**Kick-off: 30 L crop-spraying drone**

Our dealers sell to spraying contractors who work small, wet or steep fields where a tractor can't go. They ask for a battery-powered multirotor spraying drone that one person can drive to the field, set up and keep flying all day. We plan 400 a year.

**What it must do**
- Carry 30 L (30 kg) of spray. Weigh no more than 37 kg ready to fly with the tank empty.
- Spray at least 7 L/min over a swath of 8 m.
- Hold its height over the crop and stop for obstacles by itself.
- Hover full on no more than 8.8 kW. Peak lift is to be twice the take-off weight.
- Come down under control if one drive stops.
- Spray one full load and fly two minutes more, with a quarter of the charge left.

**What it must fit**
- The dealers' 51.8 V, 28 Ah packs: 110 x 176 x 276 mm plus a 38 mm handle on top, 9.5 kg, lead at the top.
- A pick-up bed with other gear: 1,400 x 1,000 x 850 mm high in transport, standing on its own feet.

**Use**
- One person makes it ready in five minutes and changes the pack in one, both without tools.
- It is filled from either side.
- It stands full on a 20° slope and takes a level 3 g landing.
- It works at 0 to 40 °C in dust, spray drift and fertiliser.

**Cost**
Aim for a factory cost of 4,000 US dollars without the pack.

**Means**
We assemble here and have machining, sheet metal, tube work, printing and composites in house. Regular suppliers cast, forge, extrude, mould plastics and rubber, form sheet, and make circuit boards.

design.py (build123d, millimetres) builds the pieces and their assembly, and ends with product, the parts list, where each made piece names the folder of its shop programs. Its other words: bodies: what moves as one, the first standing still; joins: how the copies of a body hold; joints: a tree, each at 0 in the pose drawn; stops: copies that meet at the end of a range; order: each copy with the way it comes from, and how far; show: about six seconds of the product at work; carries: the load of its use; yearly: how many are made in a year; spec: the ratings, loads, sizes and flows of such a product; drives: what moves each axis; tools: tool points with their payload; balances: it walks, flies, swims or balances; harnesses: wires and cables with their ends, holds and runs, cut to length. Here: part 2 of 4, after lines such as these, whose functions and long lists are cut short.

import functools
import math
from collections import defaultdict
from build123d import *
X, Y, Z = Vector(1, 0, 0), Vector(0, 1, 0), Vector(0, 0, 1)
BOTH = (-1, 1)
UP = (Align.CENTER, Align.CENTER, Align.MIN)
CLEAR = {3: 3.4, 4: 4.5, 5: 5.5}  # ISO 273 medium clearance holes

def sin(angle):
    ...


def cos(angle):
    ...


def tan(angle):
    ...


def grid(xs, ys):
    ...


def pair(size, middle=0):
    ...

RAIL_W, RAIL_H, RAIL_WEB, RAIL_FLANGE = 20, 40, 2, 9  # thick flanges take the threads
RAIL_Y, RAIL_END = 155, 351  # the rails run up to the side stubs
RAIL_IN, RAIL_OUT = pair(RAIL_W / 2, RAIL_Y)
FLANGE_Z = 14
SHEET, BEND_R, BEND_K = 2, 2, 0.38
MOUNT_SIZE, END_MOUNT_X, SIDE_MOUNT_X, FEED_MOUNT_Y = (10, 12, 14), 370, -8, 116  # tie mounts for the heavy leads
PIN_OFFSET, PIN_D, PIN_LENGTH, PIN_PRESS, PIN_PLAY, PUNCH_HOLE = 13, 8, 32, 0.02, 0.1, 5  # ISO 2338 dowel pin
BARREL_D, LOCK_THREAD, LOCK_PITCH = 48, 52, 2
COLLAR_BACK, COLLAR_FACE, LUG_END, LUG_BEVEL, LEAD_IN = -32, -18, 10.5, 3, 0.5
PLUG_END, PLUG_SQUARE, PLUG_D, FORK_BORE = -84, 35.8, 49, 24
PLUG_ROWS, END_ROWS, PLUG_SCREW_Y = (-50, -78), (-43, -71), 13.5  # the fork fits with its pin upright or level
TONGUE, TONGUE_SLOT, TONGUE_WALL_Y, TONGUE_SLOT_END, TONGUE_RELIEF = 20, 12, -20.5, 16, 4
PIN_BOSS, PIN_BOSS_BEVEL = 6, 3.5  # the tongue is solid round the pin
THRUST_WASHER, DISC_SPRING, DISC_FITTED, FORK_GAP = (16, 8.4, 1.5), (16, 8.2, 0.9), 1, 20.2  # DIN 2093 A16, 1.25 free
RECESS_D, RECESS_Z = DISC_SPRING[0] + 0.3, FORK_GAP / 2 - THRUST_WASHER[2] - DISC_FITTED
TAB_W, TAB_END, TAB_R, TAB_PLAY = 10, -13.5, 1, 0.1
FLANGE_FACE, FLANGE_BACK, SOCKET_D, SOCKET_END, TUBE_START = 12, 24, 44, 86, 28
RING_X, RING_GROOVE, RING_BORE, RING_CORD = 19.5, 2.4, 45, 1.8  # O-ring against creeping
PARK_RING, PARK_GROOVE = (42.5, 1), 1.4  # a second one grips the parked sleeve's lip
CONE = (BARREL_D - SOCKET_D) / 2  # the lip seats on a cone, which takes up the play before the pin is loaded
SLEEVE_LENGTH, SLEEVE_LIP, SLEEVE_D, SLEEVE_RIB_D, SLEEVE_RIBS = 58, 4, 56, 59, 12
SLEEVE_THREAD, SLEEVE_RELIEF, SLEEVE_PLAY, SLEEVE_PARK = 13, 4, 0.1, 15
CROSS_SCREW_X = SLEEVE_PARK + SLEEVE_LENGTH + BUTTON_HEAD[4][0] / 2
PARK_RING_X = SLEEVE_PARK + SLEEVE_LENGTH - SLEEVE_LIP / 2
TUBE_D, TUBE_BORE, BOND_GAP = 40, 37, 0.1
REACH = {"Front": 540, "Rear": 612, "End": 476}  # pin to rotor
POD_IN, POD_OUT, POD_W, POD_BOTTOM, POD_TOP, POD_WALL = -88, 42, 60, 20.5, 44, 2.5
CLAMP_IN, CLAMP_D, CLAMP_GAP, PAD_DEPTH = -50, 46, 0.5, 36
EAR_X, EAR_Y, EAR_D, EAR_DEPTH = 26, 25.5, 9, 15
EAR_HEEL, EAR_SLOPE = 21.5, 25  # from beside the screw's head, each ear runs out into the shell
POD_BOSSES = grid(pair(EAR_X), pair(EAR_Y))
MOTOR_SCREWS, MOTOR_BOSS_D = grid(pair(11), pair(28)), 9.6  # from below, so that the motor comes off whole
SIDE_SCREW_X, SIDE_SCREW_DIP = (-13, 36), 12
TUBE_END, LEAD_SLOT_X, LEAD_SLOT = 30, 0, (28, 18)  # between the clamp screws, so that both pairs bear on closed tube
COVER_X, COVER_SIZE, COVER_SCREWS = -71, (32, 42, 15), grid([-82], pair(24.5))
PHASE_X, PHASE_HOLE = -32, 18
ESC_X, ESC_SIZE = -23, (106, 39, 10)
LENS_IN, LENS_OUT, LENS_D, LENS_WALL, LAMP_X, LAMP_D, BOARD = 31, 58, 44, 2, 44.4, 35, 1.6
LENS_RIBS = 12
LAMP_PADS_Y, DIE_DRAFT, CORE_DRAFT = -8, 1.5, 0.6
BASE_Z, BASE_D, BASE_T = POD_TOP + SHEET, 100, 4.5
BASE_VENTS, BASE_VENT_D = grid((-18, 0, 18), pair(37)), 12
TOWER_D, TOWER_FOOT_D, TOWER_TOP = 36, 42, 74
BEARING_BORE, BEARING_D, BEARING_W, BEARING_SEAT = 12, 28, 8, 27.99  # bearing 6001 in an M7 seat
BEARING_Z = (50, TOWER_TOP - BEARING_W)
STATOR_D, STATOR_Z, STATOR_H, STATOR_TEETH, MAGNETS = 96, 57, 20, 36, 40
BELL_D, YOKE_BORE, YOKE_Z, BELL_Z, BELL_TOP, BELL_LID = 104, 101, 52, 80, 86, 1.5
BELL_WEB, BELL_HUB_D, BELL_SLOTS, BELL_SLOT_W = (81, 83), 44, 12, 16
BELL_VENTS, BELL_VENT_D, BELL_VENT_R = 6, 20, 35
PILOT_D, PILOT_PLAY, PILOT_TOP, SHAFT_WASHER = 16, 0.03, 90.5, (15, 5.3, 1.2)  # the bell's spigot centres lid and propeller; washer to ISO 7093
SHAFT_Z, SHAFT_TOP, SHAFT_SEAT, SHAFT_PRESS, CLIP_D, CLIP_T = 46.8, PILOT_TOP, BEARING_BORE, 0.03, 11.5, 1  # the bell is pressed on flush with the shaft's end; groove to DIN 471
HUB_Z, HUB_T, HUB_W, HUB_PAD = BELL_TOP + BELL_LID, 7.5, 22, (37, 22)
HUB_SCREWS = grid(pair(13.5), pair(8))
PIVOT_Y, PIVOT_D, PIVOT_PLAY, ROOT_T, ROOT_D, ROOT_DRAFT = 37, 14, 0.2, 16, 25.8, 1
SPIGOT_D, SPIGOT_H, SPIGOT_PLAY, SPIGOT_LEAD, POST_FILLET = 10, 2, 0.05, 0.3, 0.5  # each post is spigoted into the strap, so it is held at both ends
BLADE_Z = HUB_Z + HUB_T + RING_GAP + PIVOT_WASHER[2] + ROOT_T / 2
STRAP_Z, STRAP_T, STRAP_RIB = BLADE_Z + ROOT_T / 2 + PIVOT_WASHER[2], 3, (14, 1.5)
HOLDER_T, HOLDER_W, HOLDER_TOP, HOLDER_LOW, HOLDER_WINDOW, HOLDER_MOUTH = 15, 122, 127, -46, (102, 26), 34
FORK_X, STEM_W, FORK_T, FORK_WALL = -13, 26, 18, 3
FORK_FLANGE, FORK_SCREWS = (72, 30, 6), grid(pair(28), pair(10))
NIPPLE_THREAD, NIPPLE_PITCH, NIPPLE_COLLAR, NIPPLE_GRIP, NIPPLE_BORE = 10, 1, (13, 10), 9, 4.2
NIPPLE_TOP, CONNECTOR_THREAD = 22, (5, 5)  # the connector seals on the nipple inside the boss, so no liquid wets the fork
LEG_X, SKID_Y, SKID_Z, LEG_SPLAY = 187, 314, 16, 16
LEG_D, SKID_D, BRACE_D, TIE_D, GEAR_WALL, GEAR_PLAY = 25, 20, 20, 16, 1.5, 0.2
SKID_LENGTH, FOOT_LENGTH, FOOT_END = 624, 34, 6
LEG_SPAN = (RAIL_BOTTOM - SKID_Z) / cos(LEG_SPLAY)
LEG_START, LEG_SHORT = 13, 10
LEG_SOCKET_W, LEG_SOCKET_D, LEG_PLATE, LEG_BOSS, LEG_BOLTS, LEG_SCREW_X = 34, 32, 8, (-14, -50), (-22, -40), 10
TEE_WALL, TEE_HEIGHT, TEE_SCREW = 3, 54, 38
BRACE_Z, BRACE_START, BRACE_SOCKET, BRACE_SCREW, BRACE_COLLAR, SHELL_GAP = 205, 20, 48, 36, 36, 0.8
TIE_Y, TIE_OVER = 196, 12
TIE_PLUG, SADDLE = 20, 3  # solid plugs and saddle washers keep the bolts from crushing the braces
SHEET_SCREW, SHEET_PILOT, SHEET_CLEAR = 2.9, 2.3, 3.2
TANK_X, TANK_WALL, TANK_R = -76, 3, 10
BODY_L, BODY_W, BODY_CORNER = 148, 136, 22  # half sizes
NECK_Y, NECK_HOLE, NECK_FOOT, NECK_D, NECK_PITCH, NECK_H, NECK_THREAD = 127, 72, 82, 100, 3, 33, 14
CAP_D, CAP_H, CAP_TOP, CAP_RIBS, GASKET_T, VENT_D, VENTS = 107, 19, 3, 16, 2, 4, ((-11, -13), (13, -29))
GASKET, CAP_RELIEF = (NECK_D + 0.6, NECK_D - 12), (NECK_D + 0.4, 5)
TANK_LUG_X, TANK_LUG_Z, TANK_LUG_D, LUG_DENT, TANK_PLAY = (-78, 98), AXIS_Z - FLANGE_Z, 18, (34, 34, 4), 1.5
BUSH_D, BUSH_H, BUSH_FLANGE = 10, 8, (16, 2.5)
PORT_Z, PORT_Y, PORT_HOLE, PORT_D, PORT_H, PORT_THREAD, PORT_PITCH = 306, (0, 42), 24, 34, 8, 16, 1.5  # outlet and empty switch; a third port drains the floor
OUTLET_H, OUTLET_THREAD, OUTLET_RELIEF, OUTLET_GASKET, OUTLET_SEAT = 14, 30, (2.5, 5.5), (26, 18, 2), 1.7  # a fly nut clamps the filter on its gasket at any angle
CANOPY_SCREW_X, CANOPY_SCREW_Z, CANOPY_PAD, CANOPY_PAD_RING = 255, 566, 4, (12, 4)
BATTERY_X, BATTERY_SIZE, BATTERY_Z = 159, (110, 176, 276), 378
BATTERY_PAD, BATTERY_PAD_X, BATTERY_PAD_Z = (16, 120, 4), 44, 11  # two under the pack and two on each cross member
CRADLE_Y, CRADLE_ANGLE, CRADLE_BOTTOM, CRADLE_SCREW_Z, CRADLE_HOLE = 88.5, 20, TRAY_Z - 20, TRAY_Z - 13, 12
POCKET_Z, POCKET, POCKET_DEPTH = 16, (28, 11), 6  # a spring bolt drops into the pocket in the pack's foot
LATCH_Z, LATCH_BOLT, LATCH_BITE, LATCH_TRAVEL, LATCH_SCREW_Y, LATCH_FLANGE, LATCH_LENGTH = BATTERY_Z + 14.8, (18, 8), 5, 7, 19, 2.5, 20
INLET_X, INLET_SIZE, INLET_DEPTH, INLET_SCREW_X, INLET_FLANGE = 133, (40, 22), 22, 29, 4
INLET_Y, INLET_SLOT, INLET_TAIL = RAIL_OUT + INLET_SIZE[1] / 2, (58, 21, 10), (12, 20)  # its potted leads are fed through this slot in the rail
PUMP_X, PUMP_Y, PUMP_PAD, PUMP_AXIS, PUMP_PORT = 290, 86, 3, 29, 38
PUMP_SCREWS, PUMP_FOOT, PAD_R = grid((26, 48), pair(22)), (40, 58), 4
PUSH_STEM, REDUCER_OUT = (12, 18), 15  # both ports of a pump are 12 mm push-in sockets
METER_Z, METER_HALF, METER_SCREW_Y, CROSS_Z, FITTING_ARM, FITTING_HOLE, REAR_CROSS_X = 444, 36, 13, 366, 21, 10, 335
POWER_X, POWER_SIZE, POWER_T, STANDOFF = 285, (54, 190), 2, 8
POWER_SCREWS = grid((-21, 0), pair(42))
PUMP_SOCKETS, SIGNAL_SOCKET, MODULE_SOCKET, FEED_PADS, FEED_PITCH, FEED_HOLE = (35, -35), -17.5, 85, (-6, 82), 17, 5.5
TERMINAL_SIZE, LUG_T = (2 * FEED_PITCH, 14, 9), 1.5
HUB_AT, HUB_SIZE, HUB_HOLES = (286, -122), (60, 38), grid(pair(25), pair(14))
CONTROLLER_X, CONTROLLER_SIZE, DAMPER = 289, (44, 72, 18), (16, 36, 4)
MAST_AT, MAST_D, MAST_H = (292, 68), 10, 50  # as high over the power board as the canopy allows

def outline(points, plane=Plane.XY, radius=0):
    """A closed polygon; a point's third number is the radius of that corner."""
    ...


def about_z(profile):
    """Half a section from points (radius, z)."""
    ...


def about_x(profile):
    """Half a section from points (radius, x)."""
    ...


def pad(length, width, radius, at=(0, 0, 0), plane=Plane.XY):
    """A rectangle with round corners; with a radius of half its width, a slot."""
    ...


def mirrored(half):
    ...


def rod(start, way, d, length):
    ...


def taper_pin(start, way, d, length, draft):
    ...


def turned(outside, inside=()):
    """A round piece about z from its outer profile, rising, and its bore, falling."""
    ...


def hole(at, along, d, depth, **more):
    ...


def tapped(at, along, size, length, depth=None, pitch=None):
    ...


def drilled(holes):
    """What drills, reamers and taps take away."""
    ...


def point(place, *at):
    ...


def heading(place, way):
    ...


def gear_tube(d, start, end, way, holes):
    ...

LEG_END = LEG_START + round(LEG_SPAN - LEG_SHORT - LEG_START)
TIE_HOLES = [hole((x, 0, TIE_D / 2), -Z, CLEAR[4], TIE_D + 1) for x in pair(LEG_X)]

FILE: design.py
def make_tie_brace():
    return gear_tube(TIE_D, -LEG_X - TIE_OVER, LEG_X + TIE_OVER, X, TIE_HOLES)


TIE_PLUG_R = (TIE_D - GEAR_PLAY) / 2 - GEAR_WALL - 0.05
TIE_PLUG_PROFILE = [(TIE_PLUG_R - 0.5, -TIE_PLUG), (TIE_PLUG_R, 0.5 - TIE_PLUG), (TIE_PLUG_R, 0), (TIE_D / 2, 0), (TIE_D / 2, 2)]
TIE_PLUG_HOLES = [hole((0, TIE_PLUG_R, -TIE_OVER), -Y, CLEAR[4], TIE_D)]


def make_tube_plug():
    with BuildPart() as part:
        add(turned(TIE_PLUG_PROFILE))
        add(drilled(TIE_PLUG_HOLES), mode=Mode.SUBTRACT)
    return part.part


LEVEL = Rot(-LEG_SPLAY, 0, 0)  # the frame's directions, seen from a leg
LEG_FACE = RAIL_OUT - SKID_Y + LEG_SPAN * sin(LEG_SPLAY)
LEG_STEP = 2  # room under the lower screw heads
LEG_SOCKET_SECTION = [*(tuple(point(LEVEL, 0, y, z))[1:] for y, z in [(LEG_FACE + LEG_PLATE, -LEG_STEP), (LEG_FACE + LEG_PLATE, RAIL_H), (LEG_FACE, RAIL_H), (LEG_FACE, 0)]),
                      (-LEG_SOCKET_W / 2, LEG_SOCKET_W / 2 * tan(LEG_SPLAY)), (-LEG_SOCKET_W / 2, LEG_BOSS[1]), (LEG_SOCKET_W / 2, LEG_BOSS[1]),
                      (LEG_SOCKET_W / 2, -LEG_SOCKET_W / 2 * tan(LEG_SPLAY) - LEG_STEP / cos(LEG_SPLAY))]
LEG_SOCKET_HOLES = [*(hole(point(LEVEL, x, LEG_FACE + LEG_PLATE, z), heading(LEVEL, -Y), CLEAR[4], LEG_PLATE + 0.5) for x, z in grid(pair(LEG_SCREW_X), pair(FLANGE_Z, RAIL_H / 2))),
                    *(hole((0, LEG_SOCKET_D / 2, z), -Y, CLEAR[4], LEG_SOCKET_D + 1) for z in LEG_BOLTS)]


def make_leg_socket():
    with BuildPart() as part:
        extrude(outline(LEG_SOCKET_SECTION, Plane.YZ), LEG_SOCKET_W / 2, both=True)
        with BuildSketch(Plane.XY.offset(LEG_BOSS[1])):
            Circle(LEG_SOCKET_W)
            Circle(LEG_SOCKET_D / 2, mode=Mode.SUBTRACT)
        extrude(amount=LEG_BOSS[0] - LEG_BOSS[1], mode=Mode.SUBTRACT)
        add(rod((0, 0, LEG_END - LEG_SPAN), -Z, LEG_D + GEAR_PLAY, 50), mode=Mode.SUBTRACT)
        add(drilled(LEG_SOCKET_HOLES), mode=Mode.SUBTRACT)
    return part.part


TEE_LENGTH = LEG_D + 2 * TEE_WALL + 2
TEE_HOLES = [hole((0, -d / 2 - TEE_WALL, z), Y, SHEET_CLEAR, 5) for d, z in ((SKID_D, 0), (LEG_D, TEE_SCREW))]
BRACE_WAY = heading(LEVEL, -Y)
SHELL_BOLTS = [(Vector(), LEG_D / 2 + TEE_WALL), (BRACE_WAY * BRACE_SCREW, BRACE_D / 2 + TEE_WALL)]


def tee_cores():
    leg, *skid = (taper_pin(way * start, way, d + GEAR_PLAY / 2, 80, -CORE_DRAFT) for way, start, d in ((Z, LEG_START, LEG_D), (X, 0, SKID_D), (-X, 0, SKID_D)))
    with BuildPart() as nose:
        add(taper_pin(Z * LEG_START, -Z, LEG_D - 2 * GEAR_WALL, 5, 2))
        add(rod(X * -TEE_LENGTH, X, SKID_D + 2 * TEE_WALL - 1.5, 2 * TEE_LENGTH), mode=Mode.SUBTRACT)
        add(leg)
    return [nose.part, *skid]


def skid_tee_blank():
    with BuildPart() as part:
        for s in BOTH:
            add(rod((0, 0, 0), s * X, SKID_D + 2 * TEE_WALL, TEE_LENGTH / 2))
        revolve(about_z([(0, 0), (SKID_D / 2 + 1, 0), (LEG_D / 2 + TEE_WALL, LEG_START), (LEG_D / 2 + TEE_WALL, TEE_HEIGHT, 1), (0, TEE_HEIGHT)]))
        add(tee_cores(), mode=Mode.SUBTRACT)
    return part.part


def make_skid_tee():
    with BuildPart() as part:
        add(skid_tee_blank())
        add(drilled(TEE_HOLES), mode=Mode.SUBTRACT)
    return part.part


def shell_barrel(side, way, d, reach):
    """A round body whose ends are drafted toward side."""
    with BuildPart() as part:
        add(rod(way * -100, way, d + 2 * TEE_WALL, 200))
        for s, end in zip(BOTH, reach):
            split(bisect_by=Plane(way * end, z_dir=way * s + X * (side * tan(1))), keep=Keep.BOTTOM)
    return part.part


def brace_shell(side):
    """Two shells are bolted round the leg and the end of the brace."""
    with BuildPart() as part:
        add([shell_barrel(side, Z, LEG_D, pair(BRACE_COLLAR / 2)), shell_barrel(side, BRACE_WAY, BRACE_D, (0, BRACE_SOCKET))])
        Cylinder(LEG_D / 2, BRACE_COLLAR, mode=Mode.SUBTRACT)
        add([rod((0, 0, 0), BRACE_WAY, BRACE_D, BRACE_SOCKET), *(rod(at, side * X, CLEAR[4], LEG_D) for at, _ in SHELL_BOLTS)], mode=Mode.SUBTRACT)
        split(bisect_by=Plane((side * SHELL_GAP / 2, 0, 0), z_dir=side * X))
    return part.part


def make_left_brace_shell():
    return brace_shell(-1)


def make_right_brace_shell():
    return brace_shell(1)


def make_skid_cap():
    grip, back = SKID_D / 2 - 0.2, FOOT_END - FOOT_LENGTH
    with BuildPart() as part:
        revolve(about_z([(0, 0), (grip, 0), (grip, back + 1), (grip + 1, back), (13, back), (13.3, back + 12), (SKID_Z + 0.2, FOOT_END - 2, 2), (10, FOOT_END), (0, FOOT_END)]))
    return part.part


# Folding joints

FORK_PROFILE = [(PLUG_D / 2 - 1, PLUG_END), (PLUG_D / 2, PLUG_END + 1), (PLUG_D / 2, COLLAR_BACK), (LOCK_THREAD / 2 - 1, COLLAR_BACK), (LOCK_THREAD / 2, COLLAR_BACK + 1),
                (LOCK_THREAD / 2, COLLAR_FACE - 1.5), (LOCK_THREAD / 2 - 1.5, COLLAR_FACE), (BARREL_D / 2, COLLAR_FACE), (BARREL_D / 2, LUG_END - LUG_BEVEL), (BARREL_D / 2 - LUG_BEVEL, LUG_END)]
HINGE_FORK_HOLES = [*(tapped((x, y, s * PLUG_SQUARE / 2), -s * Z, 4, 9.2, 11) for s in BOTH for x, y in grid(PLUG_ROWS, pair(PLUG_SCREW_Y))),
                    *(tapped((x, s * PLUG_SQUARE / 2, z), -s * Y, 5, 9.4, 11.2) for s in BOTH for x, z in grid(END_ROWS, pair(PLUG_SCREW_Y))),
                    # the pin enters by a lead-in and is pressed down to a shoulder; a punch drives it out from below
                    hole((0, PIN_OFFSET, BARREL_D / 2), -Z, PIN_D + 2, (BARREL_D - PIN_LENGTH) / 2 - 0.6), hole((0, PIN_OFFSET, BARREL_D / 2), -Z, PUNCH_HOLE, BARREL_D),
                    hole((0, PIN_OFFSET, BARREL_D / 2), -Z, PIN_D - 0.2, (BARREL_D + PIN_LENGTH) / 2 - 0.3, ream=PIN_D - PIN_PRESS)]


def make_hinge_fork():
    with BuildPart() as part:
        revolve(about_x([(FORK_BORE / 2, PLUG_END), *FORK_PROFILE, (FORK_BORE / 2, LUG_END)]), Axis.X)
        with BuildSketch(Plane.YZ.offset(PLUG_END)):
            Circle(PLUG_D)
            Rectangle(PLUG_SQUARE, PLUG_SQUARE, mode=Mode.SUBTRACT)
        extrude(amount=COLLAR_BACK - PLUG_END, mode=Mode.SUBTRACT)
        gap = mirrored([(COLLAR_FACE, FORK_GAP / 2), (LUG_END - LEAD_IN, FORK_GAP / 2), (LUG_END + LEAD_IN, FORK_GAP / 2 + 2 * LEAD_IN)])
        extrude(outline(gap, Plane.XZ), BARREL_D, both=True, mode=Mode.SUBTRACT)
        add(drilled(HINGE_FORK_HOLES), mode=Mode.SUBTRACT)
    return part.part


SOCKET_PROFILE = [(BARREL_D / 2 - 1, COLLAR_FACE), (BARREL_D / 2, COLLAR_FACE + 1), (BARREL_D / 2, FLANGE_BACK - CONE),
                  (SOCKET_D / 2, FLANGE_BACK), (SOCKET_D / 2, SOCKET_END - 0.6), (SOCKET_D / 2 - 0.6, SOCKET_END)]
SOCKET_BORE = [((TUBE_D + BOND_GAP) / 2 + 0.5, SOCKET_END), ((TUBE_D + BOND_GAP) / 2, SOCKET_END - 0.5), ((TUBE_D + BOND_GAP) / 2, TUBE_START), (18, TUBE_START), (18, TONGUE_SLOT_END - 1)]
HINGE_SOCKET_HOLES = [*(tapped((CROSS_SCREW_X, s * SOCKET_D / 2, 0), -s * Y, 4, 4, 5) for s in BOTH), hole((0, PIN_OFFSET, TONGUE / 2), -Z, PIN_D - 0.1, TONGUE + 2, ream=PIN_D + PIN_PLAY)]
RELIEF = [(COLLAR_FACE, PIN_OFFSET - 1), (COLLAR_FACE + TONGUE_RELIEF, PIN_OFFSET - 1), (COLLAR_FACE + TONGUE_RELIEF, BARREL_D), (COLLAR_FACE, BARREL_D)]
RING_GROOVES = [(RING_BORE, pair(RING_GROOVE / 2, RING_X)), (PARK_RING[0], pair(PARK_GROOVE / 2, PARK_RING_X))]


def lead_way(side, x):
    """The slot in the tongue, from its wall to y = side."""
    return pad(side - TONGUE_WALL_Y, TONGUE_SLOT, TONGUE_SLOT / 2, ((side + TONGUE_WALL_Y) / 2, 0, x), Plane.YZ)


def make_hinge_socket():
    with BuildPart() as part:
        revolve(about_x([(0, COLLAR_FACE), *SOCKET_PROFILE, *SOCKET_BORE, (0, SOCKET_BORE[-1][1])]), Axis.X)
        for root, walls in RING_GROOVES:
            revolve(about_x([(r, x) for s, r in zip(BOTH, (root / 2, BARREL_D)) for x in walls[::s]]), Axis.X, mode=Mode.SUBTRACT)
        with BuildSketch(Plane.YZ.offset(COLLAR_FACE)):
            Circle(BARREL_D)
            Rectangle(1.5 * BARREL_D, TONGUE, mode=Mode.SUBTRACT)
        extrude(amount=FLANGE_FACE - COLLAR_FACE, mode=Mode.SUBTRACT)
        # the leads pass round the pin's boss in this slot
        beside = PIN_OFFSET - PIN_BOSS
        extrude(lead_way(BARREL_D, COLLAR_FACE), -PIN_BOSS - COLLAR_FACE, mode=Mode.SUBTRACT)
        loft([lead_way(beside + PIN_BOSS_BEVEL, -PIN_BOSS), lead_way(beside, PIN_BOSS_BEVEL - PIN_BOSS), lead_way(beside, TONGUE_SLOT_END)], ruled=True, mode=Mode.SUBTRACT)
        add([rod((0, PIN_OFFSET, s * RECESS_Z), s * Z, RECESS_D, TONGUE / 2) for s in BOTH], mode=Mode.SUBTRACT)
        for s in BOTH:  # keyways for the washers' tabs
            with BuildSketch(Plane.XY.offset(s * RECESS_Z)):
                with Locations((COLLAR_FACE / 2, PIN_OFFSET)):
                    Rectangle(-COLLAR_FACE, TAB_W + TAB_PLAY)
            extrude(amount=s * TONGUE / 2, mode=Mode.SUBTRACT)
        extrude(outline(RELIEF), TONGUE, both=True, mode=Mode.SUBTRACT)
        add(drilled(HINGE_SOCKET_HOLES), mode=Mode.SUBTRACT)
    return part.part


def make_thrust_washer():
    outside, bore, thick = THRUST_WASHER
    with BuildPart() as part:
        with BuildSketch() as sketch:
            Circle(outside / 2)
            Rectangle(-TAB_END, TAB_W, align=(Align.MAX, Align.CENTER))
            fillet(sketch.vertices().filter_by_position(Axis.X, TAB_END, 0), TAB_R)
            Circle(bore / 2, mode=Mode.SUBTRACT)
        extrude(amount=thick)
    return part.part


SLEEVE_SECTION = [(u * cos(a) - v * sin(a), u * sin(a) + v * cos(a)) for a in range(0, 360, 360 // SLEEVE_RIBS)
                  for u, v in ((SLEEVE_D / 2 - 0.2, -4), (SLEEVE_RIB_D / 2, -2.5), (SLEEVE_RIB_D / 2, 2.5), (SLEEVE_D / 2 - 0.2, 4))]
SLEEVE_PROFILE = [(27.4, 0), (27.4, 3), (30.5, 6), (30.5, SLEEVE_LENGTH - 15), (25.5, SLEEVE_LENGTH - 1), (24.5, SLEEVE_LENGTH)]
SLEEVE_BORE = [(SOCKET_D / 2 + SLEEVE_PLAY + 0.5, SLEEVE_LENGTH), (SOCKET_D / 2 + SLEEVE_PLAY, SLEEVE_LENGTH - 0.5), (SOCKET_D / 2 + SLEEVE_PLAY, SLEEVE_LENGTH - SLEEVE_LIP - SLEEVE_PLAY),
               ((BARREL_D + SLEEVE_PLAY) / 2, SLEEVE_LENGTH - SLEEVE_LIP - CONE - SLEEVE_PLAY / 2), ((BARREL_D + SLEEVE_PLAY) / 2, SLEEVE_THREAD + SLEEVE_RELIEF + 2), (BARREL_D / 2 + 0.9, SLEEVE_THREAD + SLEEVE_RELIEF),
               (LOCK_THREAD / 2 + 0.2, SLEEVE_THREAD + SLEEVE_RELIEF), (LOCK_THREAD / 2 + 0.2, SLEEVE_THREAD), (LOCK_THREAD / 2, SLEEVE_THREAD), (LOCK_THREAD / 2, 0)]


def make_lock_sleeve():
    with BuildPart() as part:
        extrude(outline(SLEEVE_SECTION), SLEEVE_LENGTH)
        revolve(about_z(SLEEVE_PROFILE + SLEEVE_BORE), mode=Mode.INTERSECT)
    return part.part


def side_screw(x, side):
    way = Vector(0, side * cos(SIDE_SCREW_DIP), -sin(SIDE_SCREW_DIP))
    return X * x + way * (CLAMP_D / 2), way


def arm_tube(kind):
    reach, across = REACH[kind], Z if kind == "End" else Y
    with BuildPart() as part:
        with BuildSketch(Plane.YZ.offset(TUBE_START)):
            Circle(TUBE_D / 2)
            Circle(TUBE_BORE / 2, mode=Mode.SUBTRACT)
        extrude(amount=reach + TUBE_END - TUBE_START)
        add([rod((CROSS_SCREW_X, 0, 0), across * s, 4.2, TUBE_D) for s in BOTH], mode=Mode.SUBTRACT)
        add([rod((reach + SIDE_SCREW_X[0], 0, 0), side_screw(0, s)[1], 3.2, TUBE_D) for s in BOTH], mode=Mode.SUBTRACT)
        extrude(pad(*LEAD_SLOT, 6, (reach + LEAD_SLOT_X, 0, 0)), TUBE_D, mode=Mode.SUBTRACT)
    return part.part


def make_front_arm_tube():
    return arm_tube("Front")


def make_rear_arm_tube():
    return arm_tube("Rear")


def make_end_arm_tube():
    return arm_tube("End")


# Motor pods

def span(start, end, width, radius, z):
    return pad(end - start, width, radius, ((start + end) / 2, 0, z))


def pod_room():
    with BuildPart() as room:
        extrude(span(POD_IN + POD_WALL, POD_OUT - POD_WALL, POD_W - 2 * POD_WALL, 3, POD_TOP), POD_BOTTOM + POD_WALL - POD_TOP, taper=2)
        extrude(span(CLAMP_IN + POD_WALL, POD_OUT - 2 * POD_WALL, CLAMP_D - 3, 2, POD_BOTTOM + POD_WALL), -9, taper=3)
        add(rod((CLAMP_IN, 0, 0), X, TUBE_D + 2 * POD_WALL, POD_OUT - CLAMP_IN), mode=Mode.SUBTRACT)
        add([taper_pin((x, y, POD_TOP), -Z, 8.4, 32, -2) for x, y in MOTOR_SCREWS + COVER_SCREWS], mode=Mode.SUBTRACT)
        extrude(pad(*LEAD_SLOT, 6, (LEAD_SLOT_X, 0, POD_BOTTOM + POD_WALL)), -8, taper=3)
        add(rod((POD_IN, 0, 0), X, TUBE_D, POD_OUT - POD_IN), mode=Mode.SUBTRACT)
    return room.part


POD_HOLES = [*(tapped((x, y, CLAMP_GAP), Z, 4, 11.5) for x, y in POD_BOSSES), *(tapped((x, y, POD_TOP), -Z, 3, 7.5) for x, y in COVER_SCREWS),
             *(hole((x, y, POD_TOP), -Z, CLEAR[4], POD_TOP - POD_BOTTOM + 1) for x, y in MOTOR_SCREWS)]


def pod_casting():
    with BuildPart() as part:
        extrude(span(POD_IN, POD_OUT, POD_W, 5, POD_TOP), POD_BOTTOM - POD_TOP, taper=DIE_DRAFT)
        extrude(span(CLAMP_IN, POD_OUT - 1, CLAMP_D + 2, 2, POD_BOTTOM), CLAMP_GAP - POD_BOTTOM, taper=DIE_DRAFT)
        add([taper_pin((x, y, POD_TOP), -Z, 10.2, POD_TOP - CLAMP_GAP, 1) for x, y in POD_BOSSES])
        add([taper_pin((x, y, POD_TOP), -Z, MOTOR_BOSS_D, POD_TOP - POD_BOTTOM, 1) for x, y in MOTOR_SCREWS])
        add(rod((POD_IN, 0, 0), X, TUBE_D, POD_OUT - POD_IN), mode=Mode.SUBTRACT)
        add(pod_room(), mode=Mode.SUBTRACT)
    return part.part


def make_pod_housing():
    with BuildPart() as part:
        add(pod_casting())
        add(drilled(POD_HOLES), mode=Mode.SUBTRACT)
    return part.part


CLAMP_HOLES = [*(hole((x, y, -CLAMP_GAP), -Z, CLEAR[4], EAR_DEPTH) for x, y in POD_BOSSES), *(tapped((FORK_X + x, y, -PAD_DEPTH), Z, 3, 9.5) for x, y in FORK_SCREWS),
               *(tapped(at, -way, 3, 4.5, 5) for at, way in (side_screw(x, s) for x in SIDE_SCREW_X for s in BOTH))]


def ear_pair():
    reach, run_out = EAR_Y + EAR_D, EAR_HEEL / 2
    with BuildPart() as part:
        extrude(pad(EAR_D, 2 * EAR_Y + EAR_D, EAR_D / 2, (0, 0, -CLAMP_GAP)), -CLAMP_D / 2, taper=DIE_DRAFT)
        side = [(reach, 0), (reach, -EAR_DEPTH), (EAR_HEEL, -EAR_DEPTH), (EAR_HEEL - run_out, -EAR_DEPTH - run_out * tan(EAR_SLOPE))]
        extrude(outline(side + [(-y, z) for y, z in side[::-1]], Plane.YZ), EAR_D, both=True, mode=Mode.INTERSECT)
    return part.part


def clamp_casting():
    ears = ear_pair()
    with BuildPart() as part:
        add(rod((CLAMP_IN, 0, 0), X, CLAMP_D, POD_OUT - CLAMP_IN))
        extrude(span(CLAMP_IN + 0.5, POD_OUT - 1.5, POD_W, 2, -CLAMP_GAP), -CLAMP_D / 2, taper=CORE_DRAFT, mode=Mode.INTERSECT)
        add([Pos(x, 0, 0) * ears for x in pair(EAR_X)])
        add([taper_pin((FORK_X + x, y, -PAD_DEPTH), Z, 6.6, 24, -DIE_DRAFT) for x, y in FORK_SCREWS])
        for y in {y for _, y in FORK_SCREWS}:
            extrude(pad(2 * FORK_SCREWS[-1][0], 2, 0.5, (FORK_X, y, -PAD_DEPTH)), 20, taper=-DIE_DRAFT)
        add(rod((CLAMP_IN, 0, 0), X, TUBE_D, POD_OUT - CLAMP_IN), mode=Mode.SUBTRACT)
    return part.part


def make_pod_clamp():
    with BuildPart() as part:
        add(clamp_casting())
        add(drilled(CLAMP_HOLES), mode=Mode.SUBTRACT)
    return part.part


def make_pod_lid():
    with BuildPart() as part:
        with BuildSketch():
            side, ear = POD_W / 2 + 0.5, MOTOR_SCREWS[-1][1] + MOTOR_BOSS_D / 2
            add(outline(mirrored([(POD_IN, side), (-24, side), (-16, ear), (16, ear), (24, side), (POD_OUT, side)]), radius=5))
            add(pad(COVER_SIZE[0] - 4, COVER_SIZE[1] - 4, 3, (COVER_X, 0, 0)), mode=Mode.SUBTRACT)
            for d, spots in ((CLEAR[4], MOTOR_SCREWS), (CLEAR[3], COVER_SCREWS), (PHASE_HOLE + 4, [(PHASE_X, 0)])):
                with Locations(*spots):
                    Circle(d / 2, mode=Mode.SUBTRACT)
        extrude(amount=SHEET)
    return part.part


def make_lead_cover():
    length, width, height = COVER_SIZE
    with BuildPart() as part:
        extrude(pad(length + 1, POD_W - 2, 4, (COVER_X, 0, 0)), SHEET)
        extrude(pad(length, width, 6, (COVER_X, 0, 0)), height, taper=8)
        fillet(part.edges().group_by(Axis.Z)[-1], 2.5)
        extrude(pad(length - 4, width - 4, 4, (COVER_X, 0, 0)), height - 2, taper=8, mode=Mode.SUBTRACT)
        with Locations(*COVER_SCREWS):
            Cylinder(CLEAR[3] / 2, SHEET, align=UP, mode=Mode.SUBTRACT)
    return part.part


LENS_HOLES = [hole(Vector(way.Y, way.Z) * (CLAMP_D / 2) + Z * SIDE_SCREW_X[1], -Vector(way.Y, way.Z), 3.2, 7) for way in (side_screw(0, s)[1] for s in BOTH)]


def lens_blank():
    """z runs out along the arm."""
    inner, seat = TUBE_D / 2 - LENS_WALL, LAMP_X + BOARD
    with BuildPart() as part:
        revolve(about_z([(inner + 0.1, LENS_IN), (TUBE_D / 2 - 0.2, LENS_IN), (TUBE_D / 2 - 0.05, POD_OUT), (LENS_D / 2, POD_OUT), (LENS_D / 2 - 0.1, POD_OUT + LENS_WALL), (inner + 2, POD_OUT + LENS_WALL),
                         (inner + 0.4, LENS_OUT - 3, 5), (6, LENS_OUT), (0, LENS_OUT), (0, LENS_OUT - LENS_WALL), (5.8, LENS_OUT - LENS_WALL), (inner - 1.6, LENS_OUT - 4.6, 3), (inner - 1.2, seat), (LAMP_D / 2 + 0.15, seat)]))
        for spot in PolarLocations(0, LENS_RIBS, 180 / LENS_RIBS).locations:  # ribs round the dome
            loft([spot * pad(2, width, 0.4, (r, 0, z)) for width, r, z in ((1.6, inner + 1.9, POD_OUT + LENS_WALL - 0.2), (1.2, inner + 0.7, LENS_OUT - 7))])
        loft([pad(18, 16, 5, (0, -26, POD_OUT)), pad(17, 15, 4.5, (0, -26, POD_OUT + 9))])  # the window that shines downward
        loft([pad(14, 10, 3, (0, -27.2, POD_OUT)), pad(13.2, 9.2, 2.6, (0, -27.2, POD_OUT + 7))], mode=Mode.SUBTRACT)
    return part.part


def make_lamp_lens():
    with BuildPart() as part:
        add(lens_blank())
        add(drilled(LENS_HOLES), mode=Mode.SUBTRACT)
    return part.part


# Motors

BASE_PROFILE = [(BASE_D / 2 - 0.5, BASE_Z), (BASE_D / 2, BASE_Z + 0.5), (BASE_D / 2, BASE_Z + BASE_T - 0.5), (BASE_D / 2 - 0.5, BASE_Z + BASE_T), (TOWER_FOOT_D / 2, BASE_Z + BASE_T),
                (TOWER_FOOT_D / 2, STATOR_Z), (TOWER_D / 2 - 0.02, STATOR_Z), (TOWER_D / 2 - 0.02, TOWER_TOP - 0.6), (TOWER_D / 2 - 0.6, TOWER_TOP)]
BASE_BORE = [(BEARING_D / 2 + 0.5, TOWER_TOP), (BEARING_SEAT / 2, TOWER_TOP - 0.5), (BEARING_SEAT / 2, BEARING_Z[1]), (12, BEARING_Z[1]), (12, BEARING_Z[0] + BEARING_W),
             (BEARING_SEAT / 2, BEARING_Z[0] + BEARING_W), (BEARING_SEAT / 2, BASE_Z + 0.5), (BEARING_D / 2 + 0.5, BASE_Z)]
BASE_HOLES = [*(tapped((x, y, BASE_Z + BASE_T), -Z, 4, BASE_T + 2) for x, y in MOTOR_SCREWS), hole((PHASE_X, 0, BASE_Z + BASE_T), -Z, PHASE_HOLE, BASE_T + 1),
              *(hole((x, y, BASE_Z + BASE_T), -Z, BASE_VENT_D, BASE_T + 1) for x, y in BASE_VENTS)]


def make_motor_base():
    with BuildPart() as part:
        revolve(about_z(BASE_PROFILE + BASE_BORE))
        add(drilled(BASE_HOLES), mode=Mode.SUBTRACT)
    return part.part


SHAFT_PROFILE = [(BEARING_BORE / 2 - 0.5, SHAFT_Z), (BEARING_BORE / 2 + 0.003, SHAFT_Z + 0.5), (BEARING_BORE / 2 + 0.003, TOWER_TOP), ((SHAFT_SEAT + SHAFT_PRESS) / 2, TOWER_TOP + 1),
                 ((SHAFT_SEAT + SHAFT_PRESS) / 2, SHAFT_TOP - 1), (SHAFT_SEAT / 2 - 0.4, SHAFT_TOP)]
CLIP_GROOVE = (BEARING_Z[0] - CLIP_T - 0.1, BEARING_Z[0])
SHAFT_HOLES = [tapped((0, 0, SHAFT_TOP), -Z, 5, 10)]


def make_motor_shaft():
    with BuildPart() as part:
        add(turned(SHAFT_PROFILE))
        revolve(about_z([(r, z) for s, r in zip(BOTH, (CLIP_D / 2, CLIP_D)) for z in CLIP_GROOVE[::s]]), mode=Mode.SUBTRACT)
        add(drilled(SHAFT_HOLES), mode=Mode.SUBTRACT)
    return part.part


BELL_SPIGOT, BELL_RIM, BELL_HUB_Z, BELL_NOSE_D = BELL_Z - 2.5, BELL_D / 2 - 3.5, TOWER_TOP + 1.5, 16

BELL_PROFILE = [(YOKE_BORE / 2 - 0.4, BELL_SPIGOT), (YOKE_BORE / 2 - 0.02, BELL_SPIGOT + 0.4), (YOKE_BORE / 2 - 0.02, BELL_Z), (BELL_D / 2, BELL_Z), (BELL_D / 2, BELL_WEB[1]), (BELL_D / 2 - 1, BELL_TOP)]
BELL_PILOT = [((PILOT_D - PILOT_PLAY) / 2, BELL_TOP), ((PILOT_D - PILOT_PLAY) / 2, PILOT_TOP - LEAD_IN), (PILOT_D / 2 - LEAD_IN, PILOT_TOP)]
BELL_HOLES = [tapped((x, y, BELL_TOP), -Z, 4, 12, 13) for x, y in HUB_SCREWS]


def make_motor_bell():
    with BuildPart() as part:
        revolve(about_z([*BELL_PROFILE, (BELL_RIM, BELL_TOP), (BELL_RIM, BELL_WEB[1]), (BELL_HUB_D / 2, BELL_WEB[1]), (BELL_HUB_D / 2, BELL_TOP), *BELL_PILOT, (SHAFT_SEAT / 2, PILOT_TOP), (SHAFT_SEAT / 2, TOWER_TOP),
                         (BELL_NOSE_D / 2, TOWER_TOP), (BELL_NOSE_D / 2, BELL_HUB_Z), (BELL_HUB_D / 2, BELL_HUB_Z), (BELL_HUB_D / 2, BELL_WEB[0]), (BELL_RIM, BELL_WEB[0]), (BELL_RIM, BELL_SPIGOT)]))
        with BuildSketch(Plane.XY.offset(BELL_WEB[1])):  # the rim's slots pump cooling air through the windings
            with PolarLocations(BELL_RIM, BELL_SLOTS):
                Rectangle(12, BELL_SLOT_W)
        extrude(amount=5, mode=Mode.SUBTRACT)
        with BuildSketch(Plane.XY.offset(BELL_WEB[0])):
            with PolarLocations(BELL_VENT_R, BELL_VENTS):
                Circle(BELL_VENT_D / 2)
        extrude(amount=3, mode=Mode.SUBTRACT)
        add(drilled(BELL_HOLES), mode=Mode.SUBTRACT)
    return part.part


def make_bell_lid():
    with BuildPart() as part:
        with BuildSketch():
            Circle(BELL_D / 2 - 1)
            Circle(PILOT_D / 2 + 0.05, mode=Mode.SUBTRACT)
            with Locations(*HUB_SCREWS):
                Circle(CLEAR[4] / 2, mode=Mode.SUBTRACT)
        extrude(amount=BELL_LID)
    return part.part


def make_stator():
    with BuildPart() as part:
        with BuildSketch(Plane.XY.offset(STATOR_Z)):
            Circle(TOWER_FOOT_D / 2)
            with PolarLocations(25, 6):
                Rectangle(12, 4)
            Circle(TOWER_D / 2, mode=Mode.SUBTRACT)
        extrude(amount=TOWER_TOP - STATOR_Z - 1)
        with BuildSketch(Plane.XY.offset(STATOR_Z)):
            Circle(STATOR_D / 2)
            Circle(29, mode=Mode.SUBTRACT)
            with PolarLocations(43, STATOR_TEETH, 180 / STATOR_TEETH):
                Rectangle(14, 0.8, mode=Mode.SUBTRACT)
        extrude(amount=STATOR_H)
        with BuildSketch(Plane.XY.offset(STATOR_Z - 3)):  # the ends of the coils
            with PolarLocations(41.2, STATOR_TEETH):
                Rectangle(10, 5)
        extrude(amount=STATOR_H + 6)
    return part.part


def make_magnet_ring():
    with BuildPart() as part:
        add(ring(BELL_D, YOKE_BORE, BELL_Z - YOKE_Z, YOKE_Z))
        with BuildSketch(Plane.XY.offset(STATOR_Z)):
            with PolarLocations(STATOR_D / 2 + 1.9, MAGNETS):
                Rectangle(2.8, 6)
        extrude(amount=STATOR_H)
    return part.part


# Propeller hub

PIVOT_POST, POST_TOP, POST_CLEAR = PIVOT_D - PIVOT_PLAY, STRAP_Z + SPIGOT_H, 11
PIVOT_HOLES = [h for y in pair(PIVOT_Y) for h in (tapped((0, y, POST_TOP), -Z, 5, 24.5, POST_TOP - HUB_Z + 1), hole((0, y, POST_TOP), -Z, 5.2, POST_CLEAR))]
POST_PROFILE = [(PIVOT_POST / 2 + 1, HUB_Z), (PIVOT_POST / 2 + 1, HUB_Z + HUB_T), (PIVOT_POST / 2, HUB_Z + HUB_T, POST_FILLET), (PIVOT_POST / 2, STRAP_Z),
                ((SPIGOT_D - SPIGOT_PLAY) / 2, STRAP_Z), ((SPIGOT_D - SPIGOT_PLAY) / 2, POST_TOP - SPIGOT_LEAD), ((SPIGOT_D - SPIGOT_PLAY) / 2 - SPIGOT_LEAD, POST_TOP)]


def hub_plan():
    waist, end = HUB_PAD[0] / 2, PIVOT_Y + HUB_W / 2
    return outline(mirrored([(waist, HUB_PAD[1] / 2, 12), (HUB_W / 2 - 1, end, 9), (1 - HUB_W / 2, end, 9), (-waist, HUB_PAD[1] / 2, 12)]))


def make_blade_hub():
    with BuildPart() as part:
        extrude(Pos(0, 0, HUB_Z) * hub_plan(), HUB_T)
        add([Pos(0, y, 0) * turned(POST_PROFILE) for y in pair(PIVOT_Y)])
        add([rod((0, 0, HUB_Z), Z, PILOT_D, HUB_T), *(rod((x, y, HUB_Z), Z, CLEAR[4], HUB_T) for x, y in HUB_SCREWS), *drilled(PIVOT_HOLES)], mode=Mode.SUBTRACT)
    return part.part


STRAP_SEAT = (SPIGOT_D, SPIGOT_H + 0.1)


def make_blade_strap():
    with BuildPart() as part:
        extrude(pad(HUB_W, 2 * PIVOT_Y + HUB_W, HUB_W / 2), STRAP_T)
        extrude(pad(STRAP_RIB[0], 2 * PIVOT_Y + STRAP_RIB[0], STRAP_RIB[0] / 2), STRAP_T + STRAP_RIB[1])
        add([rod((0, y, 0), Z, d, depth) for y in pair(PIVOT_Y) for d, depth in ((CLEAR[5], 2 * STRAP_T), STRAP_SEAT)], mode=Mode.SUBTRACT)
    return part.part


def make_blade_holder():
    """y points up from the tube; the jaw opens to +x."""
    half, mouth = HOLDER_W / 2, HOLDER_MOUTH / 2
    with BuildPart() as part:
        with BuildSketch():
            add(outline([(-half, HOLDER_TOP, 14), (half, HOLDER_TOP, 14), (half, mouth + 12, 8), (26, mouth, 10), (0, mouth), (0, -mouth), (26, -mouth, 10), (half - 6, -mouth - 9, 6),
                         (half - 14, HOLDER_LOW, 8), (24 - half, HOLDER_LOW, 18), (-half, 10, 30)]))
            Circle(TUBE_D / 2 - 0.5, mode=Mode.SUBTRACT)
            add(pad(*HOLDER_WINDOW, 6, (0, BLADE_Z, 0)), mode=Mode.SUBTRACT)
        extrude(amount=HOLDER_T)
    return part.part


# Tank fittings

NECK_PROFILE = [(NECK_HOLE / 2 - 0.3, -TANK_WALL), (NECK_HOLE / 2 - 0.2, 0), (NECK_FOOT / 2, 0), (NECK_D / 2 - 2.6, 7), (NECK_D / 2 - 2.6, NECK_H - NECK_THREAD - 2.6), (NECK_D / 2, NECK_H - NECK_THREAD), (NECK_D / 2, NECK_H - 1), (NECK_D / 2 - 1, NECK_H)]
NECK_BORE = [(NECK_D / 2 - 5, NECK_H), (NECK_D / 2 - 5.4, 8.5), (NECK_FOOT / 2 - 2, 3), (NECK_HOLE / 2 - 3, 3), (NECK_HOLE / 2 - 3.1, -TANK_WALL)]
CAP_SEAT = NECK_H + GASKET_T * 0.85


def make_filler_neck():
    return turned(NECK_PROFILE, NECK_BORE)


def cap_blank(bore):
    """z = 0 is the face that bears on the gasket."""
    rim = CAP_TOP - CAP_H
    with BuildPart() as part:
        revolve(about_z([(0, 0), (bore / 2, 0), (bore / 2 - rim * tan(CORE_DRAFT), rim), (CAP_D / 2 + 0.3, rim), (CAP_D / 2 - 0.3, CAP_TOP, 3), (0, CAP_TOP)]))
        for spot in PolarLocations(CAP_D / 2 + 0.5, CAP_RIBS).locations:
            extrude(spot * pad(5, 3.2, 1, (0, 0, rim)), CAP_H - 2, taper=1.5)
        add(taper_pin((32, -3, CAP_TOP), Z, 6, 1, 10))
        with Locations(*VENTS):
            Cylinder(VENT_D / 2, CAP_TOP, align=UP, mode=Mode.SUBTRACT)
    return part.part


def make_tank_cap():
    with BuildPart() as part:
        add(cap_blank(NECK_D - NECK_PITCH))
        add([rod((0, 0, 0), -Z, NECK_D, CAP_H), rod((0, 0, 0), -Z, *CAP_RELIEF)], mode=Mode.SUBTRACT)
    return part.part


VENT_SPAN = math.dist(*VENTS)


def make_vent_valve():
    """Two tethered silicone plugs whose pin holes let air in as the tank drains, 4 mbar down at full flow."""
    with BuildPart() as part:
        extrude(pad(VENT_SPAN, 3.5, 1, (VENT_SPAN / 2, 0, 0)), 1.5)
        with Locations((0, 0, 0), (VENT_SPAN, 0, 0)):
            Cylinder(4.5, 2, align=UP)
            add(turned([(VENT_D / 2 - 0.4, -CAP_TOP - 2), (VENT_D / 2 + 0.55, -CAP_TOP), (VENT_D / 2 + 0.15, -CAP_TOP), (VENT_D / 2 + 0.15, 0)]))
            Cylinder(0.8, 12, mode=Mode.SUBTRACT)
    return part.part


def ring(outside, bore, height, z=0):
    with BuildPart() as part:
        with BuildSketch(Plane.XY.offset(z)):
            Circle(outside / 2)
            Circle(bore / 2, mode=Mode.SUBTRACT)
        extrude(amount=height)
    return part.part


def make_cap_gasket():
    return ring(*GASKET, GASKET_T)


TANK_LUG_H = RAIL_IN - BODY_W + LUG_DENT[2] - BUSH_FLANGE[1] - TANK_PLAY
TANK_LUG_PROFILE = [(TANK_LUG_D / 2, 0), (TANK_LUG_D / 2, TANK_LUG_H - 2), (TANK_LUG_D / 2 - 2, TANK_LUG_H)]
PORT_PROFILE = [(PORT_HOLE / 2 - 0.2, -TANK_WALL), (PORT_HOLE / 2 - 0.2, 0), (PORT_D / 2, 0), (PORT_D / 2, PORT_H - 1), (PORT_D / 2 - 1, PORT_H)]


def make_tank_lug():
    return turned(TANK_LUG_PROFILE, [(BUSH_D / 2, TANK_LUG_H), (BUSH_D / 2, 0)])


def make_tank_port():
    return turned(PORT_PROFILE, [(PORT_THREAD / 2, PORT_H), (PORT_THREAD / 2, -TANK_WALL)])


OUTLET_ROOT = OUTLET_THREAD - 2.4
OUTLET_PROFILE = [*PORT_PROFILE[:3], (PORT_D / 2, OUTLET_RELIEF[0]), *((OUTLET_ROOT / 2, z) for z in OUTLET_RELIEF), (OUTLET_THREAD / 2, OUTLET_RELIEF[1]), (OUTLET_THREAD / 2, OUTLET_H - 1), (OUTLET_THREAD / 2 - 1, OUTLET_H)]


def make_outlet_port():
    return turned(OUTLET_PROFILE, [(OUTLET_GASKET[1] / 2, OUTLET_H), (OUTLET_GASKET[1] / 2, -TANK_WALL)])


NIPPLE_END, NIPPLE_RELIEF = -NIPPLE_COLLAR[1] - NIPPLE_GRIP, (8.4, 2)
NIPPLE_FOOT = [(NIPPLE_THREAD / 2 - 0.8, NIPPLE_END), (NIPPLE_THREAD / 2, NIPPLE_END + 0.8), (NIPPLE_THREAD / 2, -NIPPLE_COLLAR[1])]
NIPPLE_STEM = [(NIPPLE_THREAD / 2, 0), (NIPPLE_THREAD / 2, NIPPLE_TOP - 0.7), (NIPPLE_THREAD / 2 - 0.7, NIPPLE_TOP)]
NIPPLE_GROOVES = (-NIPPLE_COLLAR[1] - NIPPLE_RELIEF[1], 0)
NIPPLE_HOLES = [tapped((0, 0, NIPPLE_TOP), -Z, CONNECTOR_THREAD[0], CONNECTOR_THREAD[1] + 2)]


def make_nozzle_nipple():
    with BuildPart() as part:
        add(turned(NIPPLE_FOOT + NIPPLE_STEM))
        with BuildSketch():
            RegularPolygon(NIPPLE_COLLAR[0] / 2, 6, major_radius=False)
        extrude(amount=-NIPPLE_COLLAR[1])
        add([rod(Z * NIPPLE_END, Z, NIPPLE_BORE, NIPPLE_TOP - NIPPLE_END), *drilled(NIPPLE_HOLES)], mode=Mode.SUBTRACT)
        for z in NIPPLE_GROOVES:
            add(ring(NIPPLE_THREAD + 1, *NIPPLE_RELIEF, z), mode=Mode.SUBTRACT)
    return part.part


MAST_PROFILE = [(MAST_D / 2 - 0.5, 0), (MAST_D / 2, 0.5), (MAST_D / 2, MAST_H - 8), (11, MAST_H - 2), (11, MAST_H)]
MAST_HOLES = [tapped((0, 0, 0), Z, 4, 10)]


def make_compass_mast():
    with BuildPart() as part:
        add(turned(MAST_PROFILE))
        add(drilled(MAST_HOLES), mode=Mode.SUBTRACT)
    return part.part


def plate(length, width, thick, radius, d=0, spots=()):
    with BuildPart() as part:
        with BuildSketch():
            RectangleRounded(length, width, radius)
            if spots:
                with Locations(*spots):
                    Circle(d / 2, mode=Mode.SUBTRACT)
        extrude(amount=thick)
    return part.part


PUMP_FOOT_X = sum(x for x, _ in PUMP_SCREWS) / 4


def make_pump_pad():
    return plate(*PUMP_FOOT, PUMP_PAD, PAD_R, CLEAR[4], [(x - PUMP_FOOT_X, y) for x, y in PUMP_SCREWS])


def make_canopy_pad():
    return ring(*CANOPY_PAD_RING, CANOPY_PAD)


def make_damping_pad():
    return plate(*DAMPER, PAD_R)


def make_battery_pad():
    return plate(*BATTERY_PAD, PAD_R)


# Boards

def make_power_board():
    with BuildPart() as part:
        add(plate(*POWER_SIZE, POWER_T, 3, 3.2, POWER_SCREWS))
        with Locations(*grid(pair(FEED_PITCH / 2, FEED_PADS[0]), pair(FEED_PADS[1]))):
            Hole(FEED_HOLE / 2)
    return part.part


def make_signal_hub():
    return plate(*HUB_SIZE, BOARD, 3, 3.2, HUB_HOLES)


def make_lamp_board():
    with BuildPart() as part:
        Cylinder(LAMP_D / 2, BOARD, align=UP)
    return part.part


# Bought units

def make_speed_controller():
    with BuildPart() as part:
        extrude(pad(*ESC_SIZE[:2], 3, (ESC_X, 0, 0)), ESC_SIZE[2])
        add([rod((COVER_X, y, 0), Z, 10, 33) for y in pair(12)])
    return part.part


def make_battery():
    length, width, height = BATTERY_SIZE
    with BuildPart() as part:
        extrude(pad(length, width, 6), height)
        chamfer(part.edges().group_by(Axis.Z)[-1] + part.edges().group_by(Axis.Z)[0], 2)
        for z in (30, height - 30):  # seams of the end caps
            with BuildSketch(Plane.XY.offset(z)):
                Rectangle(length + 2, width + 2)
                RectangleRounded(length - 3, width - 3, 5, mode=Mode.SUBTRACT)
            extrude(amount=2, mode=Mode.SUBTRACT)
        for s in BOTH:
            extrude(pad(width - 50, height - 100, 8, (0, height / 2, s * length / 2), Plane.YZ), 1.5, both=True, mode=Mode.SUBTRACT)
            extrude(pad(length - 44, height - 100, 8, (0, height / 2, s * width / 2), Plane.XZ), 1.5, both=True, mode=Mode.SUBTRACT)
            for z, depth in ((POCKET_Z, POCKET_DEPTH), (height - POCKET_Z, 3)):
                extrude(pad(*POCKET, 4, (0, z, s * width / 2), Plane.XZ), depth, both=True, mode=Mode.SUBTRACT)
            waist = [(s * x, y) for x, y in ((19, 36), (19, 16), (25, 10), (25, -10), (19, -16), (19, -36), (47, -36), (47, -16), (41, -10), (41, 10), (47, 16), (47, 36))]
            extrude(outline(waist, Plane.XY.offset(height), 2), -1, mode=Mode.SUBTRACT)
            extrude(pad(46, 20, 3, (0, s * 74, height)), 7)
        with Locations((0, 0, height)):
            Box(24, 160, 3, align=UP, mode=Mode.SUBTRACT)
        add([rod((40, y, height - 1), Z, 9, 1.5) for y in pair(27)])
    return part.part


def make_battery_handle():
    with BuildPart() as part:
        with BuildSketch(Plane.YZ):
            with BuildLine():
                for half, rise in ((63, 38), (60, 35)):
                    ThreePointArc((-half, 0), (0, rise), (half, 0))
                for s in BOTH:
                    Line((s * 63, 0), (s * 60, 0))
            make_face()
            with Locations(*grid(pair(70), [1.5])):
                Rectangle(20, 3)
        extrude(amount=12, both=True)
    return part.part


def make_latch_case():
    """x points away from the pack, from the plate's outer face."""
    with BuildPart() as part:
        extrude(pad(2 * LATCH_SCREW_Y + 10, 14, 3, plane=Plane.YZ), LATCH_FLANGE)
        extrude(pad(LATCH_BOLT[0] + 7, 14, 2, plane=Plane.YZ), LATCH_LENGTH)
        with BuildSketch(Plane.YZ):
            Rectangle(LATCH_BOLT[0] + 0.3, LATCH_BOLT[1] + 0.3)
        extrude(amount=LATCH_LENGTH - 2, mode=Mode.SUBTRACT)
        add([rod((0, 0, 0), X, 5.2, LATCH_LENGTH), *(rod((0, y, 0), X, CLEAR[3], LATCH_FLANGE) for y in pair(LATCH_SCREW_Y))], mode=Mode.SUBTRACT)
    return part.part


def make_latch_bolt():
    """The pack pushes the bevelled nose aside on its way down; the knob draws it back."""
    tip, back, half = BATTERY_SIZE[1] / 2 - LATCH_BITE - CRADLE_Y - 2 * SHEET, LATCH_LENGTH - 2 - LATCH_TRAVEL, LATCH_BOLT[1] / 2
    with BuildPart() as part:
        extrude(outline([(tip, -half), (back, -half), (back, half), (tip + LATCH_BITE + 0.5, half), (tip, 1 - half)], Plane.XZ), LATCH_BOLT[0] / 2, both=True)
        revolve(about_x([(0, back), (2.5, back), *((r, LATCH_LENGTH + x) for r, x in ((2.5, 0), (5, 0), (5, 7), (10, 10), (10, 13), (9, 14), (0, 14)))]), Axis.X)
    return part.part


PLUG_H, BARB_Z, CATCH_X, CATCH_T, CATCH_W, CATCH_ROOT, CATCH_PIN, CATCH_OPEN = 16, 9, INLET_SIZE[0] / 2 + 2.5, 2, 10, -3, 1.8, 10
CONTACT_D, CONTACT_X, CONTACT_GRIP = 8, 8, 0.04  # sprung bullet contacts


def make_power_inlet():
    """Origin in the middle of the mouth."""
    length, width = INLET_SIZE
    with BuildPart() as part:
        extrude(pad(length, width, 3), -RAIL_H)
        extrude(pad(2 * INLET_SCREW_X + 8, RAIL_H, 3, (0, -RAIL_H / 2, width / 2), Plane.XZ), -INLET_FLANGE)
        extrude(pad(*INLET_TAIL, 2, (0, -RAIL_H / 2, 0), Plane.XZ), INLET_Y - RAIL_Y + 7)
        for y in pair(CATCH_W / 2 + 1.2):
            extrude(pad(7, 5, 2, (CATCH_X - 1.5, CATCH_ROOT, y), Plane.XZ), 1, both=True)
        add(rod((CATCH_X, -CATCH_W / 2 - 1, CATCH_ROOT), Y, CATCH_PIN - 0.1, CATCH_W + 2))
        extrude(pad(length - 6, width - 6, 5), -INLET_DEPTH - 1, mode=Mode.SUBTRACT)
        add([rod((x, 0, -INLET_DEPTH - 1), Z, CONTACT_D + CONTACT_GRIP, INLET_DEPTH - 1) for x in pair(CONTACT_X)])
        add([rod((x, -width / 2, z), Y, CLEAR[3], INLET_FLANGE) for x, z in grid(pair(INLET_SCREW_X), pair(FLANGE_Z, -RAIL_H / 2))], mode=Mode.SUBTRACT)
    return part.part


def make_battery_plug():
    length, width = INLET_SIZE
    with BuildPart() as part:
        extrude(pad(length - 6.2, width - 6.2, 4.9), -INLET_DEPTH)
        extrude(pad(length, width, 5), PLUG_H, taper=4)
        add([rod((x, 0, -INLET_DEPTH), Z, CONTACT_D, INLET_DEPTH - 1) for x in pair(CONTACT_X)], mode=Mode.SUBTRACT)
        extrude(outline([(length / 2 - 1, 2), (length / 2 - 1, BARB_Z), (CATCH_X - 0.3, BARB_Z), (CATCH_X - 0.3, BARB_Z - 1)], Plane.XZ), CATCH_W / 2 - 1, both=True)
    return part.part


def make_plug_catch():
    """The inlet's sprung thumb catch hooks over the plug's barb"""
    hook = BARB_Z + 0.1
    with BuildPart() as part:
        lever = [(CATCH_T, -PLUG_H), (0, -PLUG_H), (0, hook), (-1.6, hook), (-1.6, hook + 0.8), (0, hook + 4), (CATCH_T, hook + 4)]
        extrude(outline([(CATCH_X + x, z) for x, z in lever], Plane.XZ), CATCH_W / 2, both=True)
        for d, mode in ((2 * CATCH_PIN, Mode.ADD), (CATCH_PIN, Mode.SUBTRACT)):
            add(rod((CATCH_X, -CATCH_W / 2, CATCH_ROOT), Y, d, CATCH_W), mode=mode)
    return part.part


def make_feed_terminal():
    length, width, height = TERMINAL_SIZE
    with BuildPart() as part:
        extrude(pad(length, width, 1), height)
        Box(1.6, width, height + 7, align=UP)  # barrier between the poles
        add([rod((x, 0, 0), -Z, FEED_HOLE - 0.2, POWER_T + 1) for x in pair(FEED_PITCH / 2)])
        add([rod((x, 0, height), -Z, 5, height - 1) for x in pair(FEED_PITCH / 2)], mode=Mode.SUBTRACT)
    return part.part


def make_tie_mount():
    length, width, height = MOUNT_SIZE
    with BuildPart() as part:
        extrude(pad(length, width, 1.5), height)
        extrude(pad(5.5, 2.4, 0.5, (0, height - 3.2, 0), Plane.XZ), width, both=True, mode=Mode.SUBTRACT)
        Cylinder(2, 8, align=UP, mode=Mode.SUBTRACT)
    return part.part


def make_pump():
    """x from the ports toward the motor, z up from its axis; the head can be turned to swap the ports."""
    with BuildPart() as part:
        extrude(pad(50, 48, 9, (0, 0, -16), Plane.YZ), 38)
        extrude(pad(30, 30, 6, (0, 0, -26), Plane.YZ), 10)
        revolve(about_x([(0, 22), (20, 22), (20, 40), (23, 42), (23, 92), (19, 97), (0, 97)]), Axis.X)
        extrude(pad(*PUMP_FOOT, PAD_R, (PUMP_FOOT_X, 0, PUMP_AXIS)), -9)
        add(rod((0, -PUMP_PORT, 0), Y, 19, 2 * PUMP_PORT))
        add(rod((0, -PUMP_PORT, 0), Y, 6.5, 2 * PUMP_PORT), mode=Mode.SUBTRACT)
        add([rod((0, s * PUMP_PORT, 0), -s * Y, *PUSH_STEM) for s in BOTH], mode=Mode.SUBTRACT)
        add([rod((x, y, PUMP_AXIS), -Z, 4, 9) for x, y in PUMP_SCREWS], mode=Mode.SUBTRACT)
    return part.part


def push_fitting(ways, lugs):
    """Push-in ports for 8 mm hose round the origin; it lies on z = -7.5."""
    with BuildPart() as part:
        Box(15, 15, 15)
        add([rod((0, 0, 0), way, 14, FITTING_ARM) for way in ways])
        for x, y in lugs:
            extrude(pad(11, 11, 2, (x * (FITTING_HOLE - 1), y * (FITTING_HOLE - 1), -7.5)), 6)
        add([rod((x * FITTING_HOLE, y * FITTING_HOLE, -7.5), Z, CLEAR[3], 6) for x, y in lugs], mode=Mode.SUBTRACT)
        Box(7, 7, 7, mode=Mode.SUBTRACT)
        add([rod((0, 0, 0), way, 6, FITTING_ARM) for way in ways], mode=Mode.SUBTRACT)
    return part.part


def make_hose_tee():
    return push_fitting((X, -X, -Y), ((-1, -1), (1, -1)))


def make_hose_cross():
    return push_fitting((X, -X, Y, -Y), ((-1, -1), (1, 1)))


ELBOW_OUT, ELBOW_DROP = 10, 24


def make_suction_elbow():
    with BuildPart() as part:
        extrude(pad(20, 20, 4, (0, ELBOW_OUT, -10)), 20)
        add([rod((0, 0, 0), -Y, *PUSH_STEM), rod((0, ELBOW_OUT, 0), -Z, 19, ELBOW_DROP)])
        add([rod((0, ELBOW_OUT, 0), -Y, 7.5, PUSH_STEM[1] + ELBOW_OUT), rod((0, ELBOW_OUT, 5), -Z, 8, ELBOW_DROP + 5)], mode=Mode.SUBTRACT)
    return part.part


def make_hose_reducer():
    d, length = PUSH_STEM
    return turned([(d / 2 - LEAD_IN, -length), (d / 2, LEAD_IN - length), (d / 2, 0), (7, 0), (7, REDUCER_OUT)], [(3, REDUCER_OUT), (3, -length)])


METER_AXIS = 7.5
